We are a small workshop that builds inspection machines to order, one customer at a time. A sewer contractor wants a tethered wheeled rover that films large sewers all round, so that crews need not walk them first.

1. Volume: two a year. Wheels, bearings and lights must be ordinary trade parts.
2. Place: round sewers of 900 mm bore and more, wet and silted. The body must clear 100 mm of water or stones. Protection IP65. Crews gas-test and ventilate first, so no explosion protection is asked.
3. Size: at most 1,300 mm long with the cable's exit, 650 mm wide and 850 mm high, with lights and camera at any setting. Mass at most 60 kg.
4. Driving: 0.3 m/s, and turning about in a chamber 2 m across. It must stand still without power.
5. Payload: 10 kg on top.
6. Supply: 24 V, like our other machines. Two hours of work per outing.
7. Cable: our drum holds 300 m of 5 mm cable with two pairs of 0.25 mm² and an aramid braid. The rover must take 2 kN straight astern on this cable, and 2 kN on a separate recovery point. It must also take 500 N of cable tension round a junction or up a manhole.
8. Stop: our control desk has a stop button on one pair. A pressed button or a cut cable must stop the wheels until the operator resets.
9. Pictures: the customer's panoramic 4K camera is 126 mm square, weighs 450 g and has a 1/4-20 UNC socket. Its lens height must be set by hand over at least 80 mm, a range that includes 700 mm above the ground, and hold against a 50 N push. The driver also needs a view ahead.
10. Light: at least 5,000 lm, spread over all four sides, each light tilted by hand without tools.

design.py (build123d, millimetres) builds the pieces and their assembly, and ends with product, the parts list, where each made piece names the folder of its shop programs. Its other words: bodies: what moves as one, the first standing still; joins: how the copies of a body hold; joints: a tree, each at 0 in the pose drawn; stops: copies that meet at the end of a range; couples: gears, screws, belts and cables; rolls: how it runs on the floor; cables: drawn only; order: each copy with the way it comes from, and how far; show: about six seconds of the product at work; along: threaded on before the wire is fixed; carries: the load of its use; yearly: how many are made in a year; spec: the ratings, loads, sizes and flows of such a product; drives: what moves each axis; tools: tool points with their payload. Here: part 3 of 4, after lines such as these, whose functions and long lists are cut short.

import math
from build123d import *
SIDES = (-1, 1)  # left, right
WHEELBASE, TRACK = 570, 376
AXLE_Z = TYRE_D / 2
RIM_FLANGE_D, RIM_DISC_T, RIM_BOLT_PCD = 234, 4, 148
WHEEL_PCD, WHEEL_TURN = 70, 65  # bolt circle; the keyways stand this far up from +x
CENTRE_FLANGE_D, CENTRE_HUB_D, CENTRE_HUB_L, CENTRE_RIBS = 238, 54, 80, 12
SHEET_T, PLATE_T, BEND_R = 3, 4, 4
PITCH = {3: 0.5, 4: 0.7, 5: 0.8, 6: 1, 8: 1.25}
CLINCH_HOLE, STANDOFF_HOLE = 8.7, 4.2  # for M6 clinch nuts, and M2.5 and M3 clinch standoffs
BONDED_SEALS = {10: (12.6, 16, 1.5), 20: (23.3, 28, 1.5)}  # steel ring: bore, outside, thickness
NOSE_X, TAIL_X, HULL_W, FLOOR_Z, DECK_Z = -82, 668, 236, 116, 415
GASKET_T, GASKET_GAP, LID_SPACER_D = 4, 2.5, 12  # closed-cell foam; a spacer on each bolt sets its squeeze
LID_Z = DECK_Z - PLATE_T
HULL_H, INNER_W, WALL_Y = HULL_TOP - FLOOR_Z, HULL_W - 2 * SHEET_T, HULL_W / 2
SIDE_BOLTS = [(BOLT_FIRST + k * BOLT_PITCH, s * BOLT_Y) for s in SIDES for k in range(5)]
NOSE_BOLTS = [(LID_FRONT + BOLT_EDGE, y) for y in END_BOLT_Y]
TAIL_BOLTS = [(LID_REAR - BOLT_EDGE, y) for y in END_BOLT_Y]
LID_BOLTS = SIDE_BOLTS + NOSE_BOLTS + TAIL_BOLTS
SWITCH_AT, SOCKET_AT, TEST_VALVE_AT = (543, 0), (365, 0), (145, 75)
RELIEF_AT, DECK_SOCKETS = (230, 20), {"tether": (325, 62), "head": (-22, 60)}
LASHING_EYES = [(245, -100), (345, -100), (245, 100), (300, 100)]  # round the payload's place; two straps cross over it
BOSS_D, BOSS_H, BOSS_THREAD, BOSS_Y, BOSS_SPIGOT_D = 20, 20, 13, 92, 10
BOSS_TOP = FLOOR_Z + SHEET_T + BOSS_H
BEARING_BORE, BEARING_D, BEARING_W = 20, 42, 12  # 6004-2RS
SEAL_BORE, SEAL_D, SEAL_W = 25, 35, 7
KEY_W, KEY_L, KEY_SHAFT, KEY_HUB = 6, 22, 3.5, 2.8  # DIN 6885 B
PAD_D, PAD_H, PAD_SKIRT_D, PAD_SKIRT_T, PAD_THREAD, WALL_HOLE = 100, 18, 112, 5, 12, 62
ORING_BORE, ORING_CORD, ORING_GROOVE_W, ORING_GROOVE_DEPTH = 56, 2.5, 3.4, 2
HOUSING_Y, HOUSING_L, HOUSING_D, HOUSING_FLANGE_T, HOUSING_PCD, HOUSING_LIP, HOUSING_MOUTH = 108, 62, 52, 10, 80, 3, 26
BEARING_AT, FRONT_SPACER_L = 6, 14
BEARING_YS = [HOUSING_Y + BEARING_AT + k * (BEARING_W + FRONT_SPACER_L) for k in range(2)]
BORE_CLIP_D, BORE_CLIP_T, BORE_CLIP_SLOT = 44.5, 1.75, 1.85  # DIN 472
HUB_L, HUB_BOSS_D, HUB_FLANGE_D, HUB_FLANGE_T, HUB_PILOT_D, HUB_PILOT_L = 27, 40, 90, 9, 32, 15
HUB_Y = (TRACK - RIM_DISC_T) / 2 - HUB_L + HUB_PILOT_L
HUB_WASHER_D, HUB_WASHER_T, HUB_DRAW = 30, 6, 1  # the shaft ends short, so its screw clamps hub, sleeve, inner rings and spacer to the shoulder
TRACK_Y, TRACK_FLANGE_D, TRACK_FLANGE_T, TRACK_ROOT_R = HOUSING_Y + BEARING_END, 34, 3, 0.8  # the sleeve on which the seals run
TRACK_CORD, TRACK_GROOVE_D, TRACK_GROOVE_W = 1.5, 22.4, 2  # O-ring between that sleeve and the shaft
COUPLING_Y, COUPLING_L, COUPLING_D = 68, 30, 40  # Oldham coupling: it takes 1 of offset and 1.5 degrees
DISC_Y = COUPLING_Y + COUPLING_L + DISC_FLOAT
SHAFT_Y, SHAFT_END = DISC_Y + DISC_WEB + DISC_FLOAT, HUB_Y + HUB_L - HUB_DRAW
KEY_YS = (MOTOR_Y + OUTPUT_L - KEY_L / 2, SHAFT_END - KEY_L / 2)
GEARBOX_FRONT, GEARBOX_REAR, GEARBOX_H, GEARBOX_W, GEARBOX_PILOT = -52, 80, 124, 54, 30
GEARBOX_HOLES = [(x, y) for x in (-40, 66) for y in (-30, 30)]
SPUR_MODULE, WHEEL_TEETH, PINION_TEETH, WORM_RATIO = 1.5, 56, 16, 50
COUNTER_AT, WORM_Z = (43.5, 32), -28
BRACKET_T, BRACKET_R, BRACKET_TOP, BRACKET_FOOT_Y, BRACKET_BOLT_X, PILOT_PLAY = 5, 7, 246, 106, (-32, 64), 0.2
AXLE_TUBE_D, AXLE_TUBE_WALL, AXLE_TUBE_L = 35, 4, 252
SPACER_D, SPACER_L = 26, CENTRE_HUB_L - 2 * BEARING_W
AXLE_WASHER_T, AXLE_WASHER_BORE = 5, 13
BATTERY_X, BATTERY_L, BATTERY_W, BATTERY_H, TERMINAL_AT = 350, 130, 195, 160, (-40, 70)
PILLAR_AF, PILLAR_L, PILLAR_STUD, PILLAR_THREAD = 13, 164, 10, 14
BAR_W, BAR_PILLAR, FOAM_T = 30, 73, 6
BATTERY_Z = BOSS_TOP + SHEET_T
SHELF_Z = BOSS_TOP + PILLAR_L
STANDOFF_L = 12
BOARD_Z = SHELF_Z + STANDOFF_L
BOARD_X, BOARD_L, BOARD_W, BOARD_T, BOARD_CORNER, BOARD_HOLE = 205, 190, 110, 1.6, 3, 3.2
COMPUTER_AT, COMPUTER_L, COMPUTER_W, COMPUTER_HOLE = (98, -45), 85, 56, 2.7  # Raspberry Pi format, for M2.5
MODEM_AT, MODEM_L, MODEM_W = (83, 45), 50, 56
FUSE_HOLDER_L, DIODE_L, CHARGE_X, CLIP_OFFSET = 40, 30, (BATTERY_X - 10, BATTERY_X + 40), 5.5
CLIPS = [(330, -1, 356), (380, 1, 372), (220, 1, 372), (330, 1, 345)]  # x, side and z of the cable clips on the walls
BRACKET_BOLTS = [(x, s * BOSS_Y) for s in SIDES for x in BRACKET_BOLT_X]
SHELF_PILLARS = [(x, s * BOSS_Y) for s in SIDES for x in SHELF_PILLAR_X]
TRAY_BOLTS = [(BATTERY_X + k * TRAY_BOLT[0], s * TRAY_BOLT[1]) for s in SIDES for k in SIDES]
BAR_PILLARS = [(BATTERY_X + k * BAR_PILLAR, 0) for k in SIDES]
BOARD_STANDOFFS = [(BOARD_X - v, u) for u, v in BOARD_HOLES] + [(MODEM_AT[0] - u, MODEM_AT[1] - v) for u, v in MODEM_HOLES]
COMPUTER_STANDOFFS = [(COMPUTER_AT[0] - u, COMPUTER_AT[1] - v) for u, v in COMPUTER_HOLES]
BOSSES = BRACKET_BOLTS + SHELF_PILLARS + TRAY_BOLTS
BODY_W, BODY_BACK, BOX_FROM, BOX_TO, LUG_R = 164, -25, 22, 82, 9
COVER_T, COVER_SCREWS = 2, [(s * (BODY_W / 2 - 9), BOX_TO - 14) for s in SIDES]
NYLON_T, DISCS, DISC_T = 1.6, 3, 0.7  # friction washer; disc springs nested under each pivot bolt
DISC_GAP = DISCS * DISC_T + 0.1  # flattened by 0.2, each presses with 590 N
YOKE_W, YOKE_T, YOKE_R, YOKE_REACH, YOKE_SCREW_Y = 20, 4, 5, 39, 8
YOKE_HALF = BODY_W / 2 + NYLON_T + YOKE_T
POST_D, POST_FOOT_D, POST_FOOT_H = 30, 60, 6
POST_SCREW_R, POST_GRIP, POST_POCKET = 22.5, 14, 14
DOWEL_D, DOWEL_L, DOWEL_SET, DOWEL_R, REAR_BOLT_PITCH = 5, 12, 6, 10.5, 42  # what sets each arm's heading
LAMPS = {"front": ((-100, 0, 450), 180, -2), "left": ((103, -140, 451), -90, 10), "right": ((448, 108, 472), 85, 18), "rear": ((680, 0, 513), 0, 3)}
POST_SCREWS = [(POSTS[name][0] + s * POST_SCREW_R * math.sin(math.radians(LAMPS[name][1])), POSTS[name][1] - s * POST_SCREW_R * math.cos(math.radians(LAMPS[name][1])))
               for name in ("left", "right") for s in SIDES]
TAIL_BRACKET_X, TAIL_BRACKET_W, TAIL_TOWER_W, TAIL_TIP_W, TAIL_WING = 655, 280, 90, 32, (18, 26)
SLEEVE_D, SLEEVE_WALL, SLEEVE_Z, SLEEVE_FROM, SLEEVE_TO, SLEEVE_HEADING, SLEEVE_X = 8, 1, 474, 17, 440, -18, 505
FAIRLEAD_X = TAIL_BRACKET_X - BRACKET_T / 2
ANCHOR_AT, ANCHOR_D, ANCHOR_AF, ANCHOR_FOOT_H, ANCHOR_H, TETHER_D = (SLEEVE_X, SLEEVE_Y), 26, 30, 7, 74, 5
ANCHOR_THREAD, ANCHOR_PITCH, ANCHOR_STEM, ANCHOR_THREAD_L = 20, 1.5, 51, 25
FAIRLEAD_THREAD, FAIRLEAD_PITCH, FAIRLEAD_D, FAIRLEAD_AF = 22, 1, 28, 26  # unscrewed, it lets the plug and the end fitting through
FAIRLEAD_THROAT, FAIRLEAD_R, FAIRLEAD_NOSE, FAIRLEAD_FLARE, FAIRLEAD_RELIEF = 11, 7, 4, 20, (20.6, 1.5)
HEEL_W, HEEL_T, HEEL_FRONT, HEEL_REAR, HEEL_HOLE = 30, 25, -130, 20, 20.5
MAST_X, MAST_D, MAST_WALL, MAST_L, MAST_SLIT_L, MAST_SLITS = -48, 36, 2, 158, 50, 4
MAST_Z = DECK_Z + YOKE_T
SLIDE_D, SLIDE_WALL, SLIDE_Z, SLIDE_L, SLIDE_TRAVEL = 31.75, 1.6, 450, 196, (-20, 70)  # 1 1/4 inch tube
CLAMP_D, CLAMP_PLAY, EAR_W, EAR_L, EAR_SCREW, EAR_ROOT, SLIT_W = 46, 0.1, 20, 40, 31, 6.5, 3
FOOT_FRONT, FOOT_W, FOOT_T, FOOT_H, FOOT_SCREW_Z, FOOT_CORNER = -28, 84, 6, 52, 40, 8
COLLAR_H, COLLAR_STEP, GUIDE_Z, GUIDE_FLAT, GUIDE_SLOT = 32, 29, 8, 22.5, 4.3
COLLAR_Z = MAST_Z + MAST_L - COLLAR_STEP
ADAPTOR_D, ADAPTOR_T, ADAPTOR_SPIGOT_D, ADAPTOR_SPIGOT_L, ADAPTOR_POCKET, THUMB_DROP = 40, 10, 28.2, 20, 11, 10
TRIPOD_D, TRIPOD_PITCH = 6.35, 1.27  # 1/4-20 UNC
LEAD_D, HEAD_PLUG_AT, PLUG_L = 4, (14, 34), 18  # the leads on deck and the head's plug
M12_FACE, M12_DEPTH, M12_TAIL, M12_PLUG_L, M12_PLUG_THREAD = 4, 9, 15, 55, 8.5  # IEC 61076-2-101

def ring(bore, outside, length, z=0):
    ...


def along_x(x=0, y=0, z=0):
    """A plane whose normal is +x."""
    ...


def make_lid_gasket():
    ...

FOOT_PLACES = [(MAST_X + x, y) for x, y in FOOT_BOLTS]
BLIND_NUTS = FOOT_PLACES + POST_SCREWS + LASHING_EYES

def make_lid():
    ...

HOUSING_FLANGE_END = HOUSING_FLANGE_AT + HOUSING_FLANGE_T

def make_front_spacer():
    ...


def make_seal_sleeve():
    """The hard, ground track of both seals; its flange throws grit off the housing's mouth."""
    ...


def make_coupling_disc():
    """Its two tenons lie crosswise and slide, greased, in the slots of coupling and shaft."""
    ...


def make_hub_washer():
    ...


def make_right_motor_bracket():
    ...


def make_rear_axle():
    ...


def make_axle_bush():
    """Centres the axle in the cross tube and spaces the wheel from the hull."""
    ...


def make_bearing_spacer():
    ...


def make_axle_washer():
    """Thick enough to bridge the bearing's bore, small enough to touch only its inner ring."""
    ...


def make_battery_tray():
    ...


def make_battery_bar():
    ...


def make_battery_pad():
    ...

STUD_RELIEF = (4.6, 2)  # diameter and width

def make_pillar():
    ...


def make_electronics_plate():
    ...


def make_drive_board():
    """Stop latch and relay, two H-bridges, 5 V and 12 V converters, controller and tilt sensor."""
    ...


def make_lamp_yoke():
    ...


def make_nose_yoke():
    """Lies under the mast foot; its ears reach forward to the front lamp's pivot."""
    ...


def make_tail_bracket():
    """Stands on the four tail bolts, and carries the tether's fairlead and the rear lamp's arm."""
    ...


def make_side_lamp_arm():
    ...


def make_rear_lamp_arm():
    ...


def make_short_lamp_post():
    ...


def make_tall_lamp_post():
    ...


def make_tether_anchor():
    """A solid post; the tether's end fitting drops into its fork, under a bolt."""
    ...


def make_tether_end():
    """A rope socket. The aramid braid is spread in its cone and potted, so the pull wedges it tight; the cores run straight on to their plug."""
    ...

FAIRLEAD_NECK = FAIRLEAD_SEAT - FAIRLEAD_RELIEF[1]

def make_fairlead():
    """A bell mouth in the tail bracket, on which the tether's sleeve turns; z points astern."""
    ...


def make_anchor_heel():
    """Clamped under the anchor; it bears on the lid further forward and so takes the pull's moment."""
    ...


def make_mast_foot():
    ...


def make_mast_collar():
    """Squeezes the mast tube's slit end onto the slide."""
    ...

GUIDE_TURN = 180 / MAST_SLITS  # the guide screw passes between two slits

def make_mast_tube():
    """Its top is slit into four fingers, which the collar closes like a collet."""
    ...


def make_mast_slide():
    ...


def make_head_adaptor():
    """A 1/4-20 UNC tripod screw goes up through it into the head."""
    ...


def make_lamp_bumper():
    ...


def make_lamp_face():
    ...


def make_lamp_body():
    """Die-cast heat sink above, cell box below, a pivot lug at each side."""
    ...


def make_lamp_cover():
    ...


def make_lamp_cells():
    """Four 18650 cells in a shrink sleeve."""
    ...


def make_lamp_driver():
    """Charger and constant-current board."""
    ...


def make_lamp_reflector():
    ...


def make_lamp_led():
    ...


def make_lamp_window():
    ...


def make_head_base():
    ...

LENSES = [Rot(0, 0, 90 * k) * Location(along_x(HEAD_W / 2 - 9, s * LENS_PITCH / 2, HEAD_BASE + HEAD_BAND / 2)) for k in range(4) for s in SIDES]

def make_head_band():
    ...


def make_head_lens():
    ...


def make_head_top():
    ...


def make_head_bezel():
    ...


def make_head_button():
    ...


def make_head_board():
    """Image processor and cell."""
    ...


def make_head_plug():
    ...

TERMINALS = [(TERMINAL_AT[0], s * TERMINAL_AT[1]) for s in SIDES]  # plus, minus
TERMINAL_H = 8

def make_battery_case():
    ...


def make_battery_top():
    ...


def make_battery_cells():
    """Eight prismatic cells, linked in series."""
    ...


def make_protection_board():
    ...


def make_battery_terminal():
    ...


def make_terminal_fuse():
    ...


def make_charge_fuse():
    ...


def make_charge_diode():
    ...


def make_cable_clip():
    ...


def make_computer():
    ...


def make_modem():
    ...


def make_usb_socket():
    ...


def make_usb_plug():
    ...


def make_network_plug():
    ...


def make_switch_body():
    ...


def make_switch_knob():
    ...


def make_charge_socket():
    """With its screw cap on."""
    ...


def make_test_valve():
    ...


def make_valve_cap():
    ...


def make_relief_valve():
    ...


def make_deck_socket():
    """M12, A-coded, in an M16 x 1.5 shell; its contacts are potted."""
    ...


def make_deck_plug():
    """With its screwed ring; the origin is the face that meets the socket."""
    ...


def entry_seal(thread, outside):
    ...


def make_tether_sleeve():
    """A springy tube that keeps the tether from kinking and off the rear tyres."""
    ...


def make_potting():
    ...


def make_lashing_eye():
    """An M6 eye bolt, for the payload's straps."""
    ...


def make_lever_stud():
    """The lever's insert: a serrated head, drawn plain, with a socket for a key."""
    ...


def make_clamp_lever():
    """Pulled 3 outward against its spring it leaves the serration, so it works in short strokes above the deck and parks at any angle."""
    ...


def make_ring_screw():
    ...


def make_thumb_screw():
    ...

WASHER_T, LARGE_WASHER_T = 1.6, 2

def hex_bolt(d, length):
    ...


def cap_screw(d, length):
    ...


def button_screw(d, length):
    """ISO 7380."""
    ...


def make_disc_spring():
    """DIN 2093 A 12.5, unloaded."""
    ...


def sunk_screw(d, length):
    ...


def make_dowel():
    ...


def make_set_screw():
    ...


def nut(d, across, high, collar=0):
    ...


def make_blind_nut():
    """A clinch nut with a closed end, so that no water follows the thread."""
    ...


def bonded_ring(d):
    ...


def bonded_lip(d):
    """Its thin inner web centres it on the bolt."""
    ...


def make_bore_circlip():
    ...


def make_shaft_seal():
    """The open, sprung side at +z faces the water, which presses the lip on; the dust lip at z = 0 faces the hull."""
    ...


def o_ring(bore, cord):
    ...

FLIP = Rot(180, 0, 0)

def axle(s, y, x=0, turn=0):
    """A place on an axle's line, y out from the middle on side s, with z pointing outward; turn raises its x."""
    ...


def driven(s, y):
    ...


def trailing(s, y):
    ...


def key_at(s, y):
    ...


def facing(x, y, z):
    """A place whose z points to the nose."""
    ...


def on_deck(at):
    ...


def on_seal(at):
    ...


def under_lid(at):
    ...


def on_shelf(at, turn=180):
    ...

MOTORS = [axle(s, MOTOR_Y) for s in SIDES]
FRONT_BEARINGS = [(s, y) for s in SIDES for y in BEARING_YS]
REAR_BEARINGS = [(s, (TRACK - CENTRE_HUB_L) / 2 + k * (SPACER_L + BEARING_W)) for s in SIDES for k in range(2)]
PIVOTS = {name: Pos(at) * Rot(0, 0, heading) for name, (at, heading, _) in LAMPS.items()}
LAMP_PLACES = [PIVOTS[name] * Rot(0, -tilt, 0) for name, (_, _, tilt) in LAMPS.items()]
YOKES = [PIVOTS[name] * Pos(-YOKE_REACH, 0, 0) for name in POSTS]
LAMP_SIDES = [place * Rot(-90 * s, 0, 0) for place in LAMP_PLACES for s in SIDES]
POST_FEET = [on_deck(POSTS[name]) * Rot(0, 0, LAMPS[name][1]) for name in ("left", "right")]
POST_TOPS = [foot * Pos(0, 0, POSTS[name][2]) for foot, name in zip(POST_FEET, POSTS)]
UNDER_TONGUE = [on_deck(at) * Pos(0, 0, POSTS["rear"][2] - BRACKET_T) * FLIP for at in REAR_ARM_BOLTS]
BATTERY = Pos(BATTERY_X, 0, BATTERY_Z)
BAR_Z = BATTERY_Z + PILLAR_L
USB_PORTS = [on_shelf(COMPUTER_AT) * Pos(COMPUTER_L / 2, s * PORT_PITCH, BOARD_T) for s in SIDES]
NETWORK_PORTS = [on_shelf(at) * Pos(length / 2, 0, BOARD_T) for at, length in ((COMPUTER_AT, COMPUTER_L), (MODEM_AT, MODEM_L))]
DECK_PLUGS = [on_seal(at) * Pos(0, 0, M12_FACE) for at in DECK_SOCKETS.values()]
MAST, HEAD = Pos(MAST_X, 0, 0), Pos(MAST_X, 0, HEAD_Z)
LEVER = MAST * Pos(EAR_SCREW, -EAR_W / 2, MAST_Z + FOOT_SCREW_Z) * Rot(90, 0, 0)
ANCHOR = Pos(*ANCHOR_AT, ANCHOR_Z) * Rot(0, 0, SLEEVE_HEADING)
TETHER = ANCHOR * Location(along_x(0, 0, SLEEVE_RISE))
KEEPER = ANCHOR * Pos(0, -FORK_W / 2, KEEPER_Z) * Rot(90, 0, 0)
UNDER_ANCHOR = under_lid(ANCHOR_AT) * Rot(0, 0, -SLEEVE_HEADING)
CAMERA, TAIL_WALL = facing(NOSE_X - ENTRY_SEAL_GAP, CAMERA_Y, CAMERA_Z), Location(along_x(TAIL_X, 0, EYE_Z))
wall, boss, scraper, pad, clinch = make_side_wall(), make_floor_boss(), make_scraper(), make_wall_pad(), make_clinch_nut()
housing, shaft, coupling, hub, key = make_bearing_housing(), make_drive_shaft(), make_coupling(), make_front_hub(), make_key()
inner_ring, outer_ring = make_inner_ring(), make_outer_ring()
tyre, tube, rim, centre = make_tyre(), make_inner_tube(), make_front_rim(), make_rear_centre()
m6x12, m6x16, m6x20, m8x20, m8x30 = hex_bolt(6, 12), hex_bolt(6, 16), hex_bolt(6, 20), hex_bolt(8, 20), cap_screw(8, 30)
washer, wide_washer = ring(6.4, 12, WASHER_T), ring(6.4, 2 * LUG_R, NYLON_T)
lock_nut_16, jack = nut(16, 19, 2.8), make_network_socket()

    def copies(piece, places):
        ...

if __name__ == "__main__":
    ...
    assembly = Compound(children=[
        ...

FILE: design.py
        Pos(0, 0, BOSS_TOP) * make_right_motor_bracket(),  # Right motor bracket-1
        *copies(washer, [place * Pos(*at, BRACKET_T) for place in MOTORS for at in GEARBOX_HOLES]),  # Gearbox washer
        *copies(m6x16, [place * Pos(*at, BRACKET_T + WASHER_T) for place in MOTORS for at in GEARBOX_HOLES]),  # Gearbox bolt
        *copies(washer, [Pos(*at, BOSS_TOP + BRACKET_T) for at in BRACKET_BOLTS]),  # Bracket washer
        *copies(m6x16, [Pos(*at, BOSS_TOP + BRACKET_T + WASHER_T) for at in BRACKET_BOLTS]),  # Bracket bolt
        *copies(key, [key_at(s, y) for s in SIDES for y in KEY_YS]),  # Key
        *copies(coupling, [driven(s, COUPLING_Y) for s in SIDES]),  # Coupling
        *copies(make_set_screw(), [key_at(s, KEY_YS[0]) * Pos(0, 0, KEY_W + 8) for s in SIDES]),  # Set screw
        *copies(make_coupling_disc(), [driven(s, DISC_Y) for s in SIDES]),  # Coupling disc
        *copies(o_ring(ORING_BORE, ORING_CORD), [axle(s, WALL_Y + PAD_H - ORING_GROOVE_DEPTH / 2) for s in SIDES]),  # Housing O-ring
        *copies(housing, [axle(s, HOUSING_Y) for s in SIDES]),  # Bearing housing
        *copies(m8x20, [axle(s, HOUSING_Y + HOUSING_FLANGE_END) * at for s in SIDES for at in PolarLocations(HOUSING_PCD / 2, 4, 45)]),  # Housing bolt
        *copies(make_shaft_seal(), [axle(s, HOUSING_Y + HOUSING_L - HOUSING_LIP - k * SEAL_W) for s in SIDES for k in (1, 2)]),  # Shaft seal
        *copies(inner_ring, [axle(s, y) for s, y in FRONT_BEARINGS]),  # Front inner ring
        *copies(outer_ring, [axle(s, y) for s, y in FRONT_BEARINGS]),  # Front outer ring
        *copies(make_bore_circlip(), [axle(s, HOUSING_Y + BEARING_AT - BORE_CLIP_T) for s in SIDES]),  # Bore circlip
        *copies(shaft, [driven(s, SHAFT_Y) for s in SIDES]),  # Drive shaft
        *copies(make_front_spacer(), [driven(s, BEARING_YS[0] + BEARING_W) for s in SIDES]),  # Front spacer
        *copies(make_seal_sleeve(), [driven(s, TRACK_Y) for s in SIDES]),  # Seal sleeve
        *copies(o_ring(BEARING_BORE, TRACK_CORD), [driven(s, HUB_Y - TRACK_GROOVE_W / 2) for s in SIDES]),  # Sleeve O-ring
        *copies(hub, [driven(s, HUB_Y) for s in SIDES]),  # Front hub
        *copies(make_hub_washer(), [driven(s, HUB_Y + HUB_L) for s in SIDES]),  # Hub washer
        *copies(sunk_screw(8, 25), [driven(s, HUB_Y + HUB_L + HUB_WASHER_T) for s in SIDES]),  # Hub bolt
        *copies(rim, [driven(s, TRACK / 2) for s in SIDES]),  # Front rim
        *copies(tyre, [driven(s, TRACK / 2) for s in SIDES]),  # Front tyre
        *copies(tube, [driven(s, TRACK / 2) for s in SIDES]),  # Front inner tube
        *copies(hex_bolt(8, 12), [driven(s, (TRACK + RIM_DISC_T) / 2) * at for s in SIDES for at in PolarLocations(WHEEL_PCD / 2, 4, 45)]),  # Wheel bolt

        axle(1, 0, WHEELBASE) * make_rear_axle(),  # Rear axle-1
        *copies(make_axle_bush(), [trailing(s, AXLE_TUBE_L / 2) for s in SIDES]),  # Axle bush
        *copies(inner_ring, [trailing(s, y) for s, y in REAR_BEARINGS]),  # Rear inner ring
        *copies(outer_ring, [trailing(s, y) for s, y in REAR_BEARINGS]),  # Rear outer ring
        *copies(make_bearing_spacer(), [trailing(s, (TRACK - SPACER_L) / 2) for s in SIDES]),  # Bearing spacer
        *copies(centre, [trailing(s, TRACK / 2) for s in SIDES]),  # Rear wheel centre
        *copies(tyre, [trailing(s, TRACK / 2) for s in SIDES]),  # Rear tyre
        *copies(tube, [trailing(s, TRACK / 2) for s in SIDES]),  # Rear inner tube
        *copies(make_axle_washer(), [trailing(s, (TRACK + CENTRE_HUB_L) / 2) for s in SIDES]),  # Axle washer
        *copies(nut(12, 18, 10.8, 3.6), [trailing(s, (TRACK + CENTRE_HUB_L) / 2 + AXLE_WASHER_T) for s in SIDES]),  # Axle nut

        Pos(BATTERY_X, 0, BOSS_TOP) * make_battery_tray(),  # Battery tray-1
        *copies(clinch, [Pos(*at, BOSS_TOP) * FLIP for at in BAR_PILLARS]),  # Tray nut
        *copies(m6x12, [Pos(*at, BATTERY_Z) for at in TRAY_BOLTS]),  # Tray bolt
        *copies(make_pillar(), [Pos(*at, BOSS_TOP) for at in SHELF_PILLARS] + [Pos(*at, BATTERY_Z) for at in BAR_PILLARS]),  # Pillar
        BATTERY * make_battery_case(),  # Battery case-1
        BATTERY * make_battery_top(),  # Battery top-1
        BATTERY * Pos(0, 0, 4) * make_battery_cells(),  # Battery cells-1
        BATTERY * Pos(0, 0, 140) * make_protection_board(),  # Battery protection board-1
        *copies(make_battery_terminal(), [BATTERY * Pos(*at, BATTERY_H) for at in TERMINALS]),  # Battery terminal
        BATTERY * Pos(*TERMINALS[0], BATTERY_H + TERMINAL_H) * make_terminal_fuse(),  # Main fuse-1
        BATTERY * Pos(*TERMINALS[1], BATTERY_H + TERMINAL_H) * washer,  # Terminal washer-1
        BATTERY * Pos(*TERMINALS[1], BATTERY_H + TERMINAL_H + WASHER_T) * hex_bolt(6, 8),  # Terminal bolt-1
        Pos(BATTERY_X, 0, BAR_Z - FOAM_T) * make_battery_pad(),  # Battery pad-1
        Pos(BATTERY_X, 0, BAR_Z) * make_battery_bar(),  # Battery bar-1
        Pos(CHARGE_X[0], 0, BAR_Z + SHEET_T) * make_charge_fuse(),  # Charge fuse-1
        Pos(CHARGE_X[1], 0, BAR_Z + SHEET_T) * make_charge_diode(),  # Charge diode-1
        *copies(m6x12, [Pos(*at, SHELF_Z + SHEET_T) for at in SHELF_PILLARS] + [Pos(*at, BAR_Z + SHEET_T) for at in BAR_PILLARS]),  # Pillar bolt
        Pos(0, 0, SHELF_Z) * make_electronics_plate(),  # Electronics plate-1
        *copies(ring(3, STANDOFF_HOLE, STANDOFF_L), [Pos(*at, SHELF_Z) for at in BOARD_STANDOFFS]),  # Standoff
        *copies(ring(2.5, STANDOFF_HOLE, STANDOFF_L), [Pos(*at, SHELF_Z) for at in COMPUTER_STANDOFFS]),  # Computer standoff
        on_shelf((BOARD_X, 0), 90) * make_drive_board(),  # Drive board-1
        on_shelf(COMPUTER_AT) * make_computer(),  # Computer-1
        *copies(make_usb_socket(), USB_PORTS),  # Computer socket
        NETWORK_PORTS[0] * jack,  # Network socket-1
        on_shelf(MODEM_AT) * make_modem(),  # Modem-1
        NETWORK_PORTS[1] * jack,  # Modem socket-1
        *copies(make_usb_plug(), USB_PORTS),  # USB plug
        *copies(make_network_plug(), NETWORK_PORTS),  # Network plug
        *copies(cap_screw(3, 6), [Pos(*at, BOARD_Z + BOARD_T) for at in BOARD_STANDOFFS]),  # Board screw
        *copies(cap_screw(2.5, 6), [Pos(*at, BOARD_Z + BOARD_T) for at in COMPUTER_STANDOFFS]),  # Computer screw
        *copies(make_cable_clip(), [Pos(x, s * INNER_W / 2, z) * Rot(90 * s, 0, 0) for x, s, z in CLIPS]),  # Cable clip

        Pos(0, 0, LID_Z - (GASKET_T + GASKET_GAP) / 2) * make_lid_gasket(),  # Lid gasket-1
        *copies(ring(6.4, LID_SPACER_D, GASKET_GAP), [under_lid(at) for at in LID_BOLTS]),  # Lid spacer
        Pos(0, 0, LID_Z) * make_lid(),  # Lid-1
        *copies(m6x16, [on_deck(at) for at in SIDE_BOLTS + NOSE_BOLTS]),  # Lid bolt
        Pos(TAIL_BRACKET_X, 0, DECK_Z) * make_tail_bracket(),  # Tail bracket-1
        *copies(m6x20, [Pos(*at, DECK_Z + BRACKET_T) for at in TAIL_BOLTS]),  # Tail bolt
        on_seal(TEST_VALVE_AT) * entry_seal(12, 16),  # Small entry seal-1
        *copies(entry_seal(16, 20), [CAMERA, *[on_seal(at) for at in (SOCKET_AT, RELIEF_AT, *DECK_SOCKETS.values())]]),  # Entry seal
        on_seal(SWITCH_AT) * entry_seal(22, 27),  # Switch seal-1
        on_seal(SWITCH_AT) * make_switch_body(),  # Main switch-1
        on_seal(SWITCH_AT) * Rot(0, 0, -40) * make_switch_knob(),  # Switch knob-1
        under_lid(SWITCH_AT) * nut(22, 26, 2.5),  # Switch nut-1
        on_seal(SOCKET_AT) * make_charge_socket(),  # Charge socket-1
        *copies(make_deck_socket(), [on_seal(at) for at in DECK_SOCKETS.values()]),  # Deck socket
        *copies(make_deck_plug(), DECK_PLUGS),  # Deck plug
        *copies(lock_nut_16, [under_lid(at) for at in (SOCKET_AT, *DECK_SOCKETS.values())]),  # Socket nut
        on_seal(RELIEF_AT) * make_relief_valve(),  # Relief valve-1
        under_lid(RELIEF_AT) * lock_nut_16,  # Relief nut-1
        on_seal(TEST_VALVE_AT) * make_test_valve(),  # Test valve-1
        on_seal(TEST_VALVE_AT) * make_valve_cap(),  # Valve cap-1
        under_lid(TEST_VALVE_AT) * nut(12, 15, 2.8),  # Valve nut-1
        on_deck(ANCHOR_AT) * bonded_ring(ANCHOR_THREAD),  # Anchor seal-1
        on_deck(ANCHOR_AT) * bonded_lip(ANCHOR_THREAD),  # Anchor seal lip-1
        ANCHOR * make_tether_anchor(),  # Tether anchor-1
        UNDER_ANCHOR * Pos(0, 0, HEEL_T / 2) * make_anchor_heel(),  # Anchor heel-1
        UNDER_ANCHOR * Pos(0, 0, HEEL_T) * nut(ANCHOR_THREAD, 30, 18),  # Anchor nut-1
        *copies(make_lashing_eye(), [on_deck(at) * Rot(0, 0, 90) for at in LASHING_EYES]),  # Lashing eye

        TETHER * make_tether_end(),  # Tether end-1
        TETHER * Pos(0, 0, SLEEVE_FROM) * make_tether_sleeve(),  # Tether sleeve-1
        TETHER * make_potting(),  # Potting-1
        KEEPER * cap_screw(5, 25),  # Keeper bolt-1
        Location(along_x(FAIRLEAD_X, 0, SLEEVE_Z)) * make_fairlead(),  # Fairlead-1

        POST_FEET[0] * make_short_lamp_post(),  # Short lamp post-1
        POST_FEET[1] * make_tall_lamp_post(),  # Tall lamp post-1
        *copies(cap_screw(6, 16), [Pos(*at, DECK_Z + POST_FOOT_H) for at in POST_SCREWS]),  # Post screw
        *copies(make_side_lamp_arm(), [place * Rot(0, -90, 0) for place in YOKES[:2]]),  # Side lamp arm
        YOKES[2] * Rot(0, -90, 0) * make_rear_lamp_arm(),  # Rear lamp arm-1
        *copies(make_dowel(), [top * Pos(DOWEL_R, 0, DOWEL_SET - DOWEL_L) for top in POST_TOPS]),  # Arm dowel
        POST_TOPS[0] * Pos(0, 0, -POST_GRIP) * FLIP * m8x30,  # Left arm bolt-1
        POST_TOPS[1] * Pos(0, 0, -POST_GRIP) * FLIP * m8x30,  # Right arm bolt-1
        *copies(ring(8.4, 24, LARGE_WASHER_T), UNDER_TONGUE),  # Arm washer
        *copies(m8x20, [place * Pos(0, 0, LARGE_WASHER_T) for place in UNDER_TONGUE]),  # Rear arm bolt
        *copies(make_lamp_yoke(), [place * Rot(0, 90, 0) for place in YOKES]),  # Lamp yoke
        *copies(button_screw(5, 12), [place * Rot(0, 90, 0) * Pos(0, s * YOKE_SCREW_Y, YOKE_T) for place in YOKES for s in SIDES]),  # Yoke screw
        MAST * Pos(0, 0, DECK_Z) * make_nose_yoke(),  # Nose yoke-1
        *copies(make_lamp_body(), LAMP_PLACES),  # Lamp body
        *copies(make_lamp_face(), LAMP_PLACES),  # Lamp face
        *copies(make_lamp_bumper(), LAMP_PLACES),  # Lamp bumper
        *copies(make_lamp_cover(), LAMP_PLACES),  # Lamp cover
        *copies(sunk_screw(3, 8), [place * facing(BODY_BACK, *at) for place in LAMP_PLACES for at in COVER_SCREWS]),  # Cover screw
        *copies(make_lamp_cells(), LAMP_PLACES),  # Lamp cells
        *copies(make_lamp_driver(), LAMP_PLACES),  # Lamp driver
        *copies(make_lamp_reflector(), LAMP_PLACES),  # Lamp reflector
        *copies(make_lamp_led(), LAMP_PLACES),  # Lamp LED
        *copies(make_lamp_window(), LAMP_PLACES),  # Lamp window
        *copies(wide_washer, [place * Pos(0, 0, BODY_W / 2) for place in LAMP_SIDES]),  # Friction washer
        *copies(wide_washer, [place * Pos(0, 0, YOKE_HALF) for place in LAMP_SIDES]),  # Thrust washer
        *copies(make_disc_spring(), [place * Pos(0, 0, YOKE_HALF + WASHER_T + k * DISC_T) for place in LAMP_SIDES for k in range(DISCS)]),  # Disc spring
        *copies(m6x20, [place * Pos(0, 0, YOKE_HALF + WASHER_T + DISC_GAP) for place in LAMP_SIDES]),  # Pivot bolt

        *copies(make_blind_nut(), [under_lid(at) for at in BLIND_NUTS]),  # Foot nut
        MAST * Pos(0, 0, MAST_Z) * make_mast_foot(),  # Mast foot-1
        *copies(cap_screw(6, 20), [Pos(*at, MAST_Z + FOOT_T) for at in FOOT_PLACES]),  # Foot screw
        LEVER * make_lever_stud(),  # Lever stud-1
        LEVER * make_clamp_lever(),  # Clamp lever-1
        MAST * Pos(0, 0, MAST_Z) * Rot(0, 0, 90 - GUIDE_TURN) * make_mast_tube(),  # Mast tube-1
        MAST * Pos(0, 0, COLLAR_Z) * make_mast_collar(),  # Mast collar-1
        MAST * Pos(EAR_SCREW, -EAR_W / 2, COLLAR_Z + COLLAR_H / 2) * Rot(90, 0, 0) * make_ring_screw(),  # Ring screw-1
        MAST * Pos(0, GUIDE_FLAT, COLLAR_Z + GUIDE_Z) * Rot(-90, 0, 0) * button_screw(4, 10),  # Guide screw-1
        MAST * Pos(0, 0, SLIDE_Z) * make_mast_slide(),  # Mast slide-1
        MAST * Pos(0, 0, SLIDE_Z + SLIDE_L) * make_head_adaptor(),  # Head adaptor-1
        MAST * facing(-SLIDE_D / 2, 0, SLIDE_Z + SLIDE_L - THUMB_DROP) * make_thumb_screw(),  # Thumb screw-1
        MAST * Pos(0, 0, SLIDE_Z + SLIDE_L) * FLIP * cap_screw(TRIPOD_D, 16),  # Tripod screw-1
        HEAD * make_head_base(),  # Head base-1
        HEAD * make_head_band(),  # Head band-1
        HEAD * make_head_top(),  # Head top-1
        HEAD * make_head_bezel(),  # Head bezel-1
        HEAD * make_head_button(),  # Head button-1
        HEAD * make_head_board(),  # Head board-1
        *copies(make_head_lens(), [HEAD * at for at in LENSES]),  # Head lens
        HEAD * Pos(HEAD_PLUG_AT) * make_head_plug(),  # Head plug-1
    ])


# ================================================================ product
def each(name, first, last=None):
    """Names of copies first to last, or of the first so many."""
    return [f"{name}-{k}" for k in (range(1, first + 1) if last is None else range(first, last + 1))]


def share(k, **counts):
    """The copies that belong to the k-th side or lamp, counted from 0: so many of each piece."""
    return [copy for name, n in counts.items() for copy in each(name.replace("_", " "), k * n + 1, k * n + n)]


def made(folder, material, finish, **more):
    return {"folder": folder, "material": material, "finish": finish, **more}


def bought(name, material, finish, grams, **more):
    return {"bought": name, "material": material, "finish": finish, "grams": grams, **more}


def standard(name, finish="stainless steel"):
    return {"bought": name, "finish": finish}


def thread(male, d, pitch, start, end):
    return {"male": male, "d": d, "pitch": pitch, "from": list(start), "to": list(end)}


def on_z(male, d, pitch, start, end):
    return [thread(male, d, pitch, (0, 0, start), (0, 0, end))]


def lock_nut(d, pitch, across, high, grams):
    return bought(f"hex lock nut M{d}x{pitch}, {across} across flats, {high} high", "brass", "nickel", grams, threads=on_z(False, d, pitch, 0, high))


def point(place, *at):
    return [round(v, 2) for v in (place * Pos(*at)).position]


def way(place, *along):
    return [round(v, 4) for v in (place * Pos(*along)).position - place.position]


SHEET, BAR, STAINLESS, STEEL = "aluminium 5052-H32", "aluminium 6061-T6", "stainless steel 316", "steel C45"
BARE, BLACK, ANODISED = "aluminium", "#1c1c1e paint", "black anodised"
GEAR_MOTOR = "DC gear motor 24 V 150 W 3000 rpm with 175:1 self-locking worm and spur gearbox and two-channel magnetic encoder"
FRONT_WHEEL = "pneumatic wheel 4.00-8, block tread, split steel rim, 4 holes on 70"
REAR_WHEEL = "pneumatic barrow wheel 4.00-8, block tread, polypropylene centre for 6004 bearings"
WHEEL_BEARING = f"ball bearing 6004-2RS, {BEARING_BORE} x {BEARING_D} x {BEARING_W}, sealed and greased"
FLOODLIGHT = "rechargeable LED floodlight 15 W 1500 lm, IP65, with lithium cells, protection and thermistor"
PANORAMIC = "rechargeable 360 degree 4K camera, eight lenses, IP65, with a sealed plug and coiled USB lead 5 V 2.5 W"
DRIVING_CAMERA = "low-light USB camera 5 V 2 W, IP68, M16 x 1.5 stem"
PACK = "LiFePO4 battery 24 V 20 Ah with protection board and thermistor"
COMPUTER, MODEM = "single-board computer 5 V 8 W, 85 x 56", "two-wire Ethernet modem 12 V 3 W"
SWITCH, VALVE = "sealed rotary main switch 48 V 40 A, M22 x 1, IP67", "leak test valve M12 x 1.5 with cap"
RATCHET_LEVER = "indexing (ratchet) clamping lever M6 x 20, flat handle, 24 positions"
SEAL_M10, SEAL_M20 = [f"self-centring bonded seal M{d}, {d + 0.7} x {outside} x {t}, nitrile, 400 bar" for d, (_, outside, t) in BONDED_SEALS.items()]

pieces = {
    "Belly": made("belly", SHEET, BARE),
    "Side wall": made("side_wall", SHEET, BARE),
    "Hull flange": made("hull_flange", SHEET, BARE),
    "Floor boss": made("floor_boss", BAR, BARE, threads=on_z(False, 6, PITCH[6], BOSS_H, BOSS_H - BOSS_THREAD)),
    "Wall pad": made("wall_pad", BAR, BARE),
    "Scraper": made("scraper", SHEET, BARE),
    "Axle tube": made("axle_tube", BAR, BARE),
    "Eye beam": made("eye_beam", SHEET, BARE),
    "Lid": made("lid", SHEET, BARE),
    "Lid gasket": made("lid_gasket", "foam", "black foam"),
    "Left motor bracket": made("left_motor_bracket", SHEET, BARE),
    "Right motor bracket": made("right_motor_bracket", SHEET, BARE),
    "Coupling": made("coupling", STEEL, "zinc steel"),
    "Coupling disc": made("coupling_disc", "phosphor bronze", "bronze"),
    "Bearing housing": made("bearing_housing", BAR, "anodised aluminium"),
    "Drive shaft": made("drive_shaft", STAINLESS, "stainless steel"),
    "Front spacer": made("front_spacer", BAR, BARE),
    "Seal sleeve": made("seal_sleeve", "stainless steel 420", "stainless steel"),
    "Front hub": made("front_hub", STEEL, "zinc steel"),
    "Hub washer": made("hub_washer", STAINLESS, "stainless steel"),
    "Rear axle": made("rear_axle", STAINLESS, "stainless steel"),
    "Axle bush": made("axle_bush", BAR, BARE),
    "Bearing spacer": made("bearing_spacer", BAR, BARE),
    "Axle washer": made("axle_washer", STAINLESS, "stainless steel"),
    "Battery tray": made("battery_tray", SHEET, BARE),
    "Battery bar": made("battery_bar", SHEET, BARE),
    "Battery pad": made("battery_pad", "foam", "black foam"),
    "Pillar": made("pillar", BAR, BARE, threads=on_z(True, 6, PITCH[6], -STUD_RELIEF[1], -PILLAR_STUD)),
    "Electronics plate": made("electronics_plate", SHEET, BARE),
    "Drive board": made("drive_board", "FR4", "green"),
    "Tail bracket": made("tail_bracket", SHEET, BARE, threads=[thread(False, FAIRLEAD_THREAD, FAIRLEAD_PITCH, *[(x, 0, SLEEVE_Z - DECK_Z) for x in (0, -BRACKET_T)])]),
    "Fairlead": made("fairlead", "acetal (POM)", "black plastic", threads=on_z(True, FAIRLEAD_THREAD, FAIRLEAD_PITCH, FAIRLEAD_NECK, -FAIRLEAD_NOSE)),
    "Tether end": made("tether_end", STAINLESS, "stainless steel"),
    "Tether anchor": made("tether_anchor", BAR, ANODISED, threads=on_z(True, ANCHOR_THREAD, ANCHOR_PITCH, ANCHOR_THREAD_L - ANCHOR_STEM, -ANCHOR_STEM)),
    "Anchor heel": made("anchor_heel", BAR, BARE),
    "Short lamp post": made("short_lamp_post", BAR, BARE),
    "Tall lamp post": made("tall_lamp_post", BAR, BARE),
    "Side lamp arm": made("side_lamp_arm", BAR, BARE),
    "Rear lamp arm": made("rear_lamp_arm", BAR, BARE),
    "Lamp yoke": made("lamp_yoke", SHEET, BARE),
    "Nose yoke": made("nose_yoke", SHEET, ANODISED),
    "Mast foot": made("mast_foot", BAR, ANODISED),
    "Mast tube": made("mast_tube", BAR, ANODISED),
    "Mast collar": made("mast_collar", BAR, ANODISED),
    "Mast slide": made("mast_slide", BAR, ANODISED),
    "Head adaptor": made("head_adaptor", BAR, ANODISED),

    "Gearbox case": bought(GEAR_MOTOR, "aluminium A380", "grey paint", 480, threads=[thread(False, 6, PITCH[6], (*at, 0), (*at, -14)) for at in GEARBOX_HOLES]),
    "Gearbox cover": bought(GEAR_MOTOR, "aluminium A380", "grey paint", 140),
    "Output shaft": bought(GEAR_MOTOR, "steel", "steel", 630),
    "Countershaft": bought(GEAR_MOTOR, "bronze", "bronze", 270),
    "Armature": bought(GEAR_MOTOR, "steel", "copper", 1300),
    "Armature bearing": bought(GEAR_MOTOR, "steel", "steel", 12),
    "Motor can": bought(GEAR_MOTOR, "steel", BLACK, 1100),
    "Field magnet": bought(GEAR_MOTOR, "ferrite", "dark grey paint", 130),
    "Brush cap": bought(GEAR_MOTOR, "aluminium A380", BARE, 140),
    "Encoder": bought(GEAR_MOTOR, "PA6", "black plastic", 35),
    "Front rim": bought(FRONT_WHEEL, "steel", "zinc steel", 1450),
    "Front tyre": bought(FRONT_WHEEL, "rubber", "#45403e rubber", 1700),
    "Front inner tube": bought(FRONT_WHEEL, "rubber", "black rubber", 330),
    "Rear wheel centre": bought(REAR_WHEEL, "PP", "#e2c818 plastic", 620),
    "Rear tyre": bought(REAR_WHEEL, "rubber", "#45403e rubber", 1700),
    "Rear inner tube": bought(REAR_WHEEL, "rubber", "black rubber", 330),
    "Lamp body": bought(FLOODLIGHT, "aluminium A380", BLACK, 560, threads=[thread(False, 6, PITCH[6], (0, s * BODY_W / 2, 0), (0, s * (BODY_W / 2 - 14), 0)) for s in SIDES]
                        + [thread(False, 3, PITCH[3], (BODY_BACK + COVER_T, *at), (BODY_BACK + 10, *at)) for at in COVER_SCREWS]),
    "Lamp face": bought(FLOODLIGHT, "aluminium A380", "#3c3e42 paint", 190),
    "Lamp bumper": bought(FLOODLIGHT, "PC", "#b8303c plastic", 70),
    "Lamp cover": bought(FLOODLIGHT, "PA6-GF30", "#2e3034 plastic", 20),
    "Lamp cells": bought(FLOODLIGHT, "lithium cells", "blue plastic", 190),
    "Lamp driver": bought(FLOODLIGHT, "FR4", "green plastic", 25),
    "Lamp reflector": bought(FLOODLIGHT, "PC", "white plastic", 5),
    "Lamp LED": bought(FLOODLIGHT, "ceramic", "#f0d060 plastic", 4),
    "Lamp window": bought(FLOODLIGHT, "glass", "clear", 6),
    "Head base": bought(PANORAMIC, "PC", "black plastic", 45, threads=on_z(False, TRIPOD_D, TRIPOD_PITCH, 0, 9)),
    "Head band": bought(PANORAMIC, "PC", "black plastic", 60),
    "Head top": bought(PANORAMIC, "PC", "#f0e020 plastic", 60),
    "Head bezel": bought(PANORAMIC, "aluminium", BARE, 3),
    "Head button": bought(PANORAMIC, "PC", "#2a2a2c plastic", 10),
    "Head board": bought(PANORAMIC, "FR4", "green plastic", 230),
    "Head lens": bought(PANORAMIC, "glass", "#10141c plastic", 4),
    "Head plug": bought(PANORAMIC, "PVC", "black plastic", 6),
    "Nose camera": bought(DRIVING_CAMERA, "aluminium", "#26262c paint", 140, threads=on_z(True, 16, 1.5, 0, -12)),
    "Nose lens": bought(DRIVING_CAMERA, "glass", "#10141c plastic", 5),
    "Battery case": bought(PACK, "ABS", "#24282c plastic", 510),
    "Battery top": bought(PACK, "ABS", "#24282c plastic", 110),
    "Battery cells": bought(PACK, "lithium cells", "blue plastic", 4160),
    "Battery protection board": bought(PACK, "FR4", "green plastic", 160),
    "Battery terminal": bought(PACK, "brass", "brass", 15, threads=on_z(False, 6, PITCH[6], TERMINAL_H, -2)),
    "Main fuse": bought("battery terminal fuse 30 A 58 V, M6", "ceramic", "red plastic", 25, threads=on_z(True, 6, PITCH[6], 0, -6)),
    "Computer": bought(COMPUTER, "FR4", "green plastic", 40),
    **{name: bought(COMPUTER, "steel", "nickel", 4) for name in ("Computer socket", "Network socket")},
    "Modem": bought(MODEM, "FR4", "blue plastic", 30),
    "Modem socket": bought(MODEM, "steel", "nickel", 4),
    "USB plug": bought("USB A plug, moulded on its lead", "PVC", "black plastic", 6),
    "Network plug": bought("RJ45 plug with boot, on a patch lead", "PC", "blue plastic", 3),
    "Leak probe": bought("leak probe 5 V, two contacts, self-adhesive", "PVC", "white plastic", 10),
    "Main switch": bought(SWITCH, "PA6", "black plastic", 45, threads=on_z(True, 22, 1, 0, -14)),
    "Switch knob": bought(SWITCH, "PA6", "black plastic", 6),
    "Charge socket": bought("sealed two-pole charge socket 30 V 10 A, M16 x 1.5, with cap, IP68", "PA6", "black plastic", 20, threads=on_z(True, 16, 1.5, 0, -10)),
    "Test valve": bought(VALVE, "brass", "nickel", 40, threads=on_z(True, 12, 1.5, 0, -9)),
    "Valve cap": bought(VALVE, "PP", "#3c6eb4 plastic", 4),
    "Relief valve": bought("one-way pressure relief valve for battery boxes, M16 x 1.5, opens at 100 mbar, IP68", "stainless steel 316", "stainless steel", 50, threads=on_z(True, 16, 1.5, 0, -10)),
    "Deck socket": bought("circular connector M12 A, 4 pins, panel, front mount, 250 V, 4 A, potted, IP68", "brass", "nickel", 20,
                          threads=on_z(True, 16, 1.5, 0, -M12_TAIL) + on_z(False, 12, 1, M12_FACE, M12_FACE - M12_DEPTH)),
    "Deck plug": bought("circular cable plug M12 A, 4 pins, straight, 250 V, 4 A, IP68", "PA6", "black plastic", 22, threads=on_z(True, 12, 1, 0, -M12_PLUG_THREAD)),
    "Switch nut": lock_nut(22, 1, 26, 2.5, 4.7),
    **{name: lock_nut(16, 1.5, 19, 2.8, 3.1) for name in ("Camera nut", "Socket nut", "Relief nut")},
    "Valve nut": lock_nut(12, 1.5, 15, 2.8, 2.3),
    "Recovery eye": bought("eye bolt DIN580 M10, 230 kg, stainless A2", "stainless steel 304", "stainless steel", 93, threads=on_z(True, 10, 1.5, 0, -17)),
    "Lashing eye": bought("eye bolt M6 x 13, ring 36 x 20, stainless A2", "stainless steel 304", "stainless steel", 47, threads=on_z(True, 6, PITCH[6], 0, -13)),
    "Clamp lever": bought(RATCHET_LEVER, "zinc", BLACK, 34),
    "Lever stud": bought(RATCHET_LEVER, "stainless steel 304", BLACK, 34, threads=on_z(True, 6, PITCH[6], 0, -EAR_W)),
    "Ring screw": bought("ring-handle clamping screw M6 x 20", "steel", BLACK, 22, threads=on_z(True, 6, PITCH[6], 0, -EAR_W)),
    "Thumb screw": bought("knurled thumb screw M5 x 10, high head", "stainless steel 304", "stainless steel", 35, threads=on_z(True, 5, PITCH[5], 0, -10)),
    "Tripod screw": bought("socket cap screw 1/4-20 UNC x 5/8", "stainless steel 304", "stainless steel", 6, threads=on_z(True, TRIPOD_D, TRIPOD_PITCH, 0, -16)),
    "Shaft seal": bought("rotary shaft seal 25 x 35 x 7, type AS, nbr, stainless spring", "rubber NBR", "black rubber", 7),
    "Bore circlip": bought("bore circlip DIN 472 42 x 1.75, groove 44.5 x 1.85", "spring steel", "blackened steel", 5.4, flexible=True),
    "Key": bought("parallel key DIN6885 B 6 x 6 x 22, stainless A4", STAINLESS, "stainless steel", 6.2),
    "Arm washer": bought("large or penny washer ISO7093 M8, 24 x 2, zinc steel", "steel", "zinc steel", 6.2),
    "Eye seal": bought(SEAL_M10, "steel", "zinc steel", 0.9),
    "Eye seal lip": bought(SEAL_M10, "rubber NBR", "black rubber", 0.07),
    "Anchor seal": bought(SEAL_M20, "steel", "zinc steel", 2.2),
    "Anchor seal lip": bought(SEAL_M20, "rubber NBR", "black rubber", 0.2),
    "Tether sleeve": bought(f"polyamide 12 tube 8 x 6, {SLEEVE_TO - SLEEVE_FROM} long", "PA12", "black plastic", 10, flexible=True),
    "Potting": bought("epoxy socketing resin, 2 ml", "resin", "black plastic", 3),
    "Lid spacer": bought("spacer ring 6.4 x 12 x 2.5, stainless", "stainless steel 304", "stainless steel", 1.6),
    "Charge fuse": bought("blade fuse 15 A 58 V in a capped, self-adhesive holder", "PA6", "black plastic", 14),
    "Charge diode": bought("ideal diode module 60 V 15 A, potted, self-adhesive", "PA6", "black plastic", 14),
    "Cable clip": bought("self-adhesive cable clip 19 x 19, for 6 mm", "PA6", "white plastic", 1),
    "Small entry seal": bought("flat sealing washer 12 x 16 x 1, NBR", "rubber NBR", "black rubber", 0.1),
    "Entry seal": bought("flat sealing washer 16 x 20 x 1, NBR", "rubber NBR", "black rubber", 0.15),
    "Switch seal": bought("flat sealing washer 22 x 27 x 1, NBR", "rubber NBR", "black rubber", 0.25),
    "Foot nut": bought("blind self-clinching nut M6, closed end, stainless", "stainless steel 304", "stainless steel", 6.8, threads=on_z(False, 6, PITCH[6], -0.9, 10)),
    "Housing O-ring": standard(f"ORING {ORING_BORE}x{ORING_CORD}", "black rubber"),
    "Sleeve O-ring": standard(f"ORING {BEARING_BORE}x{TRACK_CORD}", "black rubber"),
    **{name: bought(WHEEL_BEARING, "steel", "steel", 22) for name in ("Front inner ring", "Rear inner ring")},
    **{name: bought(WHEEL_BEARING, "steel", "steel", 47) for name in ("Front outer ring", "Rear outer ring")},
    **{name: standard("CLINCH M6") for name in ("Flange nut", "Tray nut")},
    **{name: standard("ISO4017 M6x12") for name in ("Tray bolt", "Pillar bolt")},
    **{name: standard("ISO4017 M6x16") for name in ("Gearbox bolt", "Bracket bolt", "Lid bolt")},
    **{name: standard("ISO4017 M8x20") for name in ("Housing bolt", "Rear arm bolt")},
    **{name: standard("ISO7089 M6") for name in ("Bracket washer", "Gearbox washer", "Terminal washer")},
    "Terminal bolt": standard("ISO4017 M6x8"),
    "Tail bolt": standard("ISO4017 M6x20"),
    "Wheel bolt": standard("ISO4017 M8x12", "zinc steel"),
    "Hub bolt": standard("ISO10642 M8x25"),
    **{name: standard("ISO4762 M8x30") for name in ("Left arm bolt", "Right arm bolt")},
    "Post screw": standard("ISO4762 M6x16"),
    "Arm dowel": standard(f"ISO2338 {DOWEL_D}x{DOWEL_L}"),
    "Keeper bolt": standard("ISO4762 M5x25"),
    "Set screw": standard("ISO4026 M6x8", "blackened steel"),
    "Eye nut": standard("ISO4032 M10"),
    "Anchor nut": standard("ISO4032 M20x1.5"),
    "Axle nut": standard("ISO7040 M12"),
    "Standoff": standard("STANDOFF M3x12"),
    "Board screw": standard("ISO4762 M3x6"),
    "Computer standoff": standard("STANDOFF M2.5x12"),
    "Computer screw": standard("ISO4762 M2.5x6"),
    "Yoke screw": standard("ISO7380 M5x12"),
    "Cover screw": standard("ISO10642 M3x8"),
    "Guide screw": standard("ISO7380 M4x10"),
    "Foot screw": standard("ISO4762 M6x20"),
    "Friction washer": bought("plastic washer M6, 6.4 x 18 x 1.6, wide, nylon", "PA6", "white plastic", 0.4),
    "Thrust washer": bought("large or penny washer ISO7093 M6, 18 x 1.6, stainless A2", "stainless steel 304", "stainless steel", 2.8),
    "Disc spring": bought("disc spring DIN 2093 A, 12.5 x 6.2 x 0.7, 660 N, stainless", "stainless spring steel 301", "stainless steel", 0.5, flexible=True),
    "Pivot bolt": bought("hexagon bolt M6 x 20, A2, with nylon locking patch DIN 267-28", "stainless steel 304", "stainless steel", 6.6, threads=on_z(True, 6, PITCH[6], 0, -20)),
}

HANDS = ("left", "right")
BRACKETS = ("Left motor bracket-1", "Right motor bracket-1")
LAMP_YOKES = ["Nose yoke-1", *each("Lamp yoke", 3)]
LAMP_TILT = {"front": (-52, 4), "left": (-65, 30), "right": (-65, 30), "rear": (-65, 30)}  # from level; the mast stands behind the front lamp


def gear_motor(k):
    return share(k, Gearbox_case=1, Gearbox_cover=1, Output_shaft=1, Countershaft=1, Armature=1, Armature_bearing=2, Motor_can=1, Field_magnet=2, Brush_cap=1, Encoder=1)


def floodlight(k):
    return share(k, Lamp_body=1, Lamp_face=1, Lamp_bumper=1, Lamp_cover=1, Lamp_cells=1, Lamp_driver=1, Lamp_reflector=1, Lamp_LED=1, Lamp_window=1)


SHELF_NUTS = each("Standoff", len(BOARD_STANDOFFS)) + each("Computer standoff", len(COMPUTER_STANDOFFS))
COMPUTER_SOCKETS = [*each("Computer socket", 2), "Network socket-1"]
PACK_PARTS = ["Battery case-1", "Battery top-1", "Battery cells-1", "Battery protection board-1", *each("Battery terminal", 2)]
HEAD_PARTS = ["Head base-1", "Head band-1", "Head top-1", "Head bezel-1", "Head button-1", "Head board-1", *each("Head lens", 8), "Head plug-1"]

bodies = {"hull": ["Belly-1"], "mast slide": ["Mast slide-1", "Head adaptor-1", "Thumb screw-1", "Tripod screw-1", *HEAD_PARTS], "switch knob": ["Switch knob-1"]}
joints = [
    {"name": "mast height", "type": "slide", "on": "hull", "moves": "mast slide", "at": [MAST_X, 0, COLLAR_Z], "axis": [0, 0, 1], "range": list(SLIDE_TRAVEL), "holds_by": ["Mast tube-1", "Mast slide-1"]},
    {"name": "main switch", "type": "hinge", "on": "hull", "moves": "switch knob", "at": [*SWITCH_AT, DECK_Z], "axis": [0, 0, 1], "range": [0, 90], "holds_by": ["Main switch-1", "Switch knob-1"]},
]
couples, drives = [], []
for k, (s, hand) in enumerate(zip(SIDES, HANDS)):
    front, rear, counter, rotor = f"front {hand} wheel", f"rear {hand} wheel", f"{hand} countershaft", f"{hand} armature"
    bodies[front] = share(k, Output_shaft=1, Key=2, Coupling=1, Set_screw=1, Coupling_disc=1, Drive_shaft=1, Front_inner_ring=2, Front_spacer=1, Seal_sleeve=1, Front_hub=1, Hub_washer=1, Hub_bolt=1,
                          Front_rim=1, Front_tyre=1, Front_inner_tube=1, Wheel_bolt=4) + [f"Sleeve O-ring-{k + 1}"]
    bodies[rear] = share(k, Rear_wheel_centre=1, Rear_outer_ring=2, Rear_tyre=1, Rear_inner_tube=1)
    bodies[counter], bodies[rotor] = share(k, Countershaft=1), share(k, Armature=1)
    for name, at, axis in ((front, [0, s * TRACK / 2, AXLE_Z], [0, -1, 0]), (rear, [WHEELBASE, s * TRACK / 2, AXLE_Z], [0, -1, 0]),
                           (counter, point(MOTORS[k], *COUNTER_AT, WORM_Z), [0, -1, 0]), (rotor, point(MOTORS[k], GEARBOX_REAR, 0, WORM_Z), [1, 0, 0])):
        joints.append({"name": name, "type": "hinge", "on": "hull", "moves": name, "at": at, "axis": axis})
    couples += [{"follows": counter, "drive": front, "ratio": -WHEEL_TEETH / PINION_TEETH, "between": share(k, Countershaft=1, Output_shaft=1), "unit": True},
                {"follows": rotor, "drive": counter, "ratio": WORM_RATIO * s, "between": share(k, Armature=1, Countershaft=1), "unit": True}]
    # 0.48 N m at 3000 rpm and 8.5 A, through 175:1 at 45%, gives 37 N m at 17 rpm, and 12 A gives over 50; the worm is the brake.
    drives.append({"joint": front, "by": share(k, Motor_can=1, Armature=1), "rated": 36, "peak": 50, "speed": 103, "brake": True})
# Two stacks of three disc springs, 1770 N each, hold each lamp with 7.7 N m; its weight asks 0.7 at most, and a hand at its top edge 45 N.
for k, (name, (at, _, tilt)) in enumerate(LAMPS.items()):
    bodies[f"{name} lamp"] = floodlight(k) + share(k, Cover_screw=2, Friction_washer=2, Thrust_washer=2, Disc_spring=2 * DISCS, Pivot_bolt=2)
    joints.append({"name": f"{name} lamp tilt", "type": "hinge", "on": "hull", "moves": f"{name} lamp", "at": list(at), "axis": way(PIVOTS[name], 0, -1, 0),
                   "range": [end - tilt for end in LAMP_TILT[name]], "holds_by": [f"Thrust washer-{2 * k + 1}", LAMP_YOKES[k]]})

joins = [[a, b, "weld"] for a, others in (
    ("Belly-1", ["Hull flange-1", "Eye beam-1", *each("Side wall", 2), *each("Floor boss", len(BOSSES))]),
    ("Side wall-1", ["Hull flange-1", "Axle tube-1", "Eye beam-1", "Wall pad-1", "Scraper-1"]),
    ("Side wall-2", ["Hull flange-1", "Axle tube-1", "Eye beam-1", "Wall pad-2", "Scraper-2"])) for b in others]
joins += [[a, b, "press"] for b, others in (
    # clinched: the sheet flows into a groove of the shank, which is drawn plain
    ("Hull flange-1", each("Flange nut", len(LID_BOLTS))), ("Lid-1", each("Foot nut", len(BLIND_NUTS))), ("Battery tray-1", each("Tray nut", 2)), ("Electronics plate-1", SHELF_NUTS),
    *[(f"Side lamp arm-{k + 1}", share(k, Arm_dowel=1)) for k in range(2)],
    *[(f"Computer socket-{k + 1}", share(k, USB_plug=1)) for k in range(2)],  # gripped by the socket's springs
    *[(f"Drive shaft-{k + 1}", share(k, Front_inner_ring=2)) for k in range(2)],
    *[(f"Bearing housing-{k + 1}", share(k, Shaft_seal=2)) for k in range(2)],
    *[(f"Rear wheel centre-{k + 1}", share(k, Rear_outer_ring=2)) for k in range(2)]) for a in others]
joins += [["Battery pad-1", "Battery bar-1", "glue"], ["Charge fuse-1", "Battery bar-1", "glue"], ["Charge diode-1", "Battery bar-1", "glue"], ["Leak probe-1", "Belly-1", "glue"],
          *[[f"Cable clip-{k + 1}", f"Side wall-{SIDES.index(s) + 1}", "glue"] for k, (_, s, _) in enumerate(CLIPS)],
          ["Potting-1", "Tether end-1", "glue"], ["Tether sleeve-1", "Tether end-1", "glue"], ["Network plug-1", "Network socket-1", "snap"], ["Network plug-2", "Modem socket-1", "snap"],
          ["Mast tube-1", "Mast foot-1", "clamp"], ["Mast tube-1", "Mast collar-1", "clamp"]]
# inside bought units
joins += [[*share(k, Lamp_face=1, **{other: 1}), "glue"] for k in range(len(LAMPS)) for other in ("Lamp_body", "Lamp_window")]
joins += [[terminal, "Battery top-1", "press"] for terminal in each("Battery terminal", 2)]
joins += [[port, "Computer-1", "solder"] for port in COMPUTER_SOCKETS] + [["Modem socket-1", "Modem-1", "solder"]]
joins += [[f"{end} tyre-{k}", f"{rim}-{k}", "press"] for end, rim in (("Front", "Front rim"), ("Rear", "Rear wheel centre")) for k in (1, 2)]  # the tube's air holds the beads

ABOVE, BELOW, AHEAD, ASTERN = [0, 0, 1], [0, 0, -1], [-1, 0, 0], [1, 0, 0]


def put(names, side=None, travel=30):
    names = [names] if isinstance(names, str) else names
    return {"put": names, "from": side, "travel": travel} if side else {"put": names}


def wall_steps(k):
    out = [0, SIDES[k], 0]
    return [{"group": f"{HANDS[k]} wall", "steps": [put(share(k, Side_wall=1)), put(share(k, Wall_pad=1, Scraper=1), out)]}, put(f"@{HANDS[k]} wall", out)]


def drive_steps(k):
    s, hand = SIDES[k], HANDS[k]
    out, inward, radial = [0, s, 0], [0, -s, 0], way(driven(s, 0), 1, 0, 0)
    inner, outer = [share(2 * k + n, Front_inner_ring=1, Front_outer_ring=1) for n in range(2)]
    return [
        {"group": f"{hand} motor", "steps": [put(gear_motor(k)), put(BRACKETS[k], out, 40), put(share(k, Gearbox_washer=4), out), put(share(k, Gearbox_bolt=4), out), put(share(2 * k, Key=1), radial, 10),
                                             put(share(k, Coupling=1), out), put(share(k, Set_screw=1), radial, 10), put(share(k, Coupling_disc=1), out, 10)]},
        put(f"@{hand} motor", ABOVE, 300), put(share(k, Bracket_washer=2), ABOVE), put(share(k, Bracket_bolt=2), ABOVE),
        {"group": f"{hand} cartridge", "steps": [put(share(k, Bearing_housing=1)), *[put(seal, inward, 70) for seal in share(k, Shaft_seal=2)], put(outer, inward, 60), put(share(k, Front_spacer=1), inward, 50),
                                                 put(inner, inward), put(share(k, Bore_circlip=1), inward), put(share(k, Seal_sleeve=1), out), put(share(k, Drive_shaft=1), inward, 100),
                                                 put(f"Sleeve O-ring-{k + 1}", out, 40)]},
        put(f"Housing O-ring-{k + 1}", out, 10), put(f"@{hand} cartridge", out, 60), put(share(k, Housing_bolt=4), out)]


def post_steps(k):
    post, bolt = (("Short lamp post-1", "Left arm bolt-1"), ("Tall lamp post-1", "Right arm bolt-1"))[k]
    return [{"group": f"{HANDS[k]} post", "steps": [put(share(k, Side_lamp_arm=1)), put(share(k, Arm_dowel=1), BELOW, 10), put(post, BELOW), put(bolt, BELOW, 60)]},
            put(f"@{HANDS[k]} post", ABOVE), put(share(k, Post_screw=2), ABOVE)]


def wheel_steps(k):
    s, hand = SIDES[k], HANDS[k]
    out, inward = [0, s, 0], [0, -s, 0]
    return [
        put(share(2 * k + 1, Key=1), way(driven(s, 0), 1, 0, 0), 10), put(share(k, Front_hub=1), out), put(share(k, Hub_washer=1), out), put(share(k, Hub_bolt=1), out),
        put(share(k, Front_rim=1, Front_tyre=1, Front_inner_tube=1), out, 80), put(share(k, Wheel_bolt=4), out),
        {"group": f"{hand} rear wheel", "steps": [put(share(k, Rear_wheel_centre=1, Rear_tyre=1, Rear_inner_tube=1)), put(share(2 * k, Rear_inner_ring=1, Rear_outer_ring=1), inward),
                                                  put(share(k, Bearing_spacer=1), out, 80), put(share(2 * k + 1, Rear_inner_ring=1, Rear_outer_ring=1), out)]},
        put(share(k, Axle_bush=1), out, 140), put(f"@{hand} rear wheel", out, 120), put(share(k, Axle_washer=1), out), put(share(k, Axle_nut=1), out)]
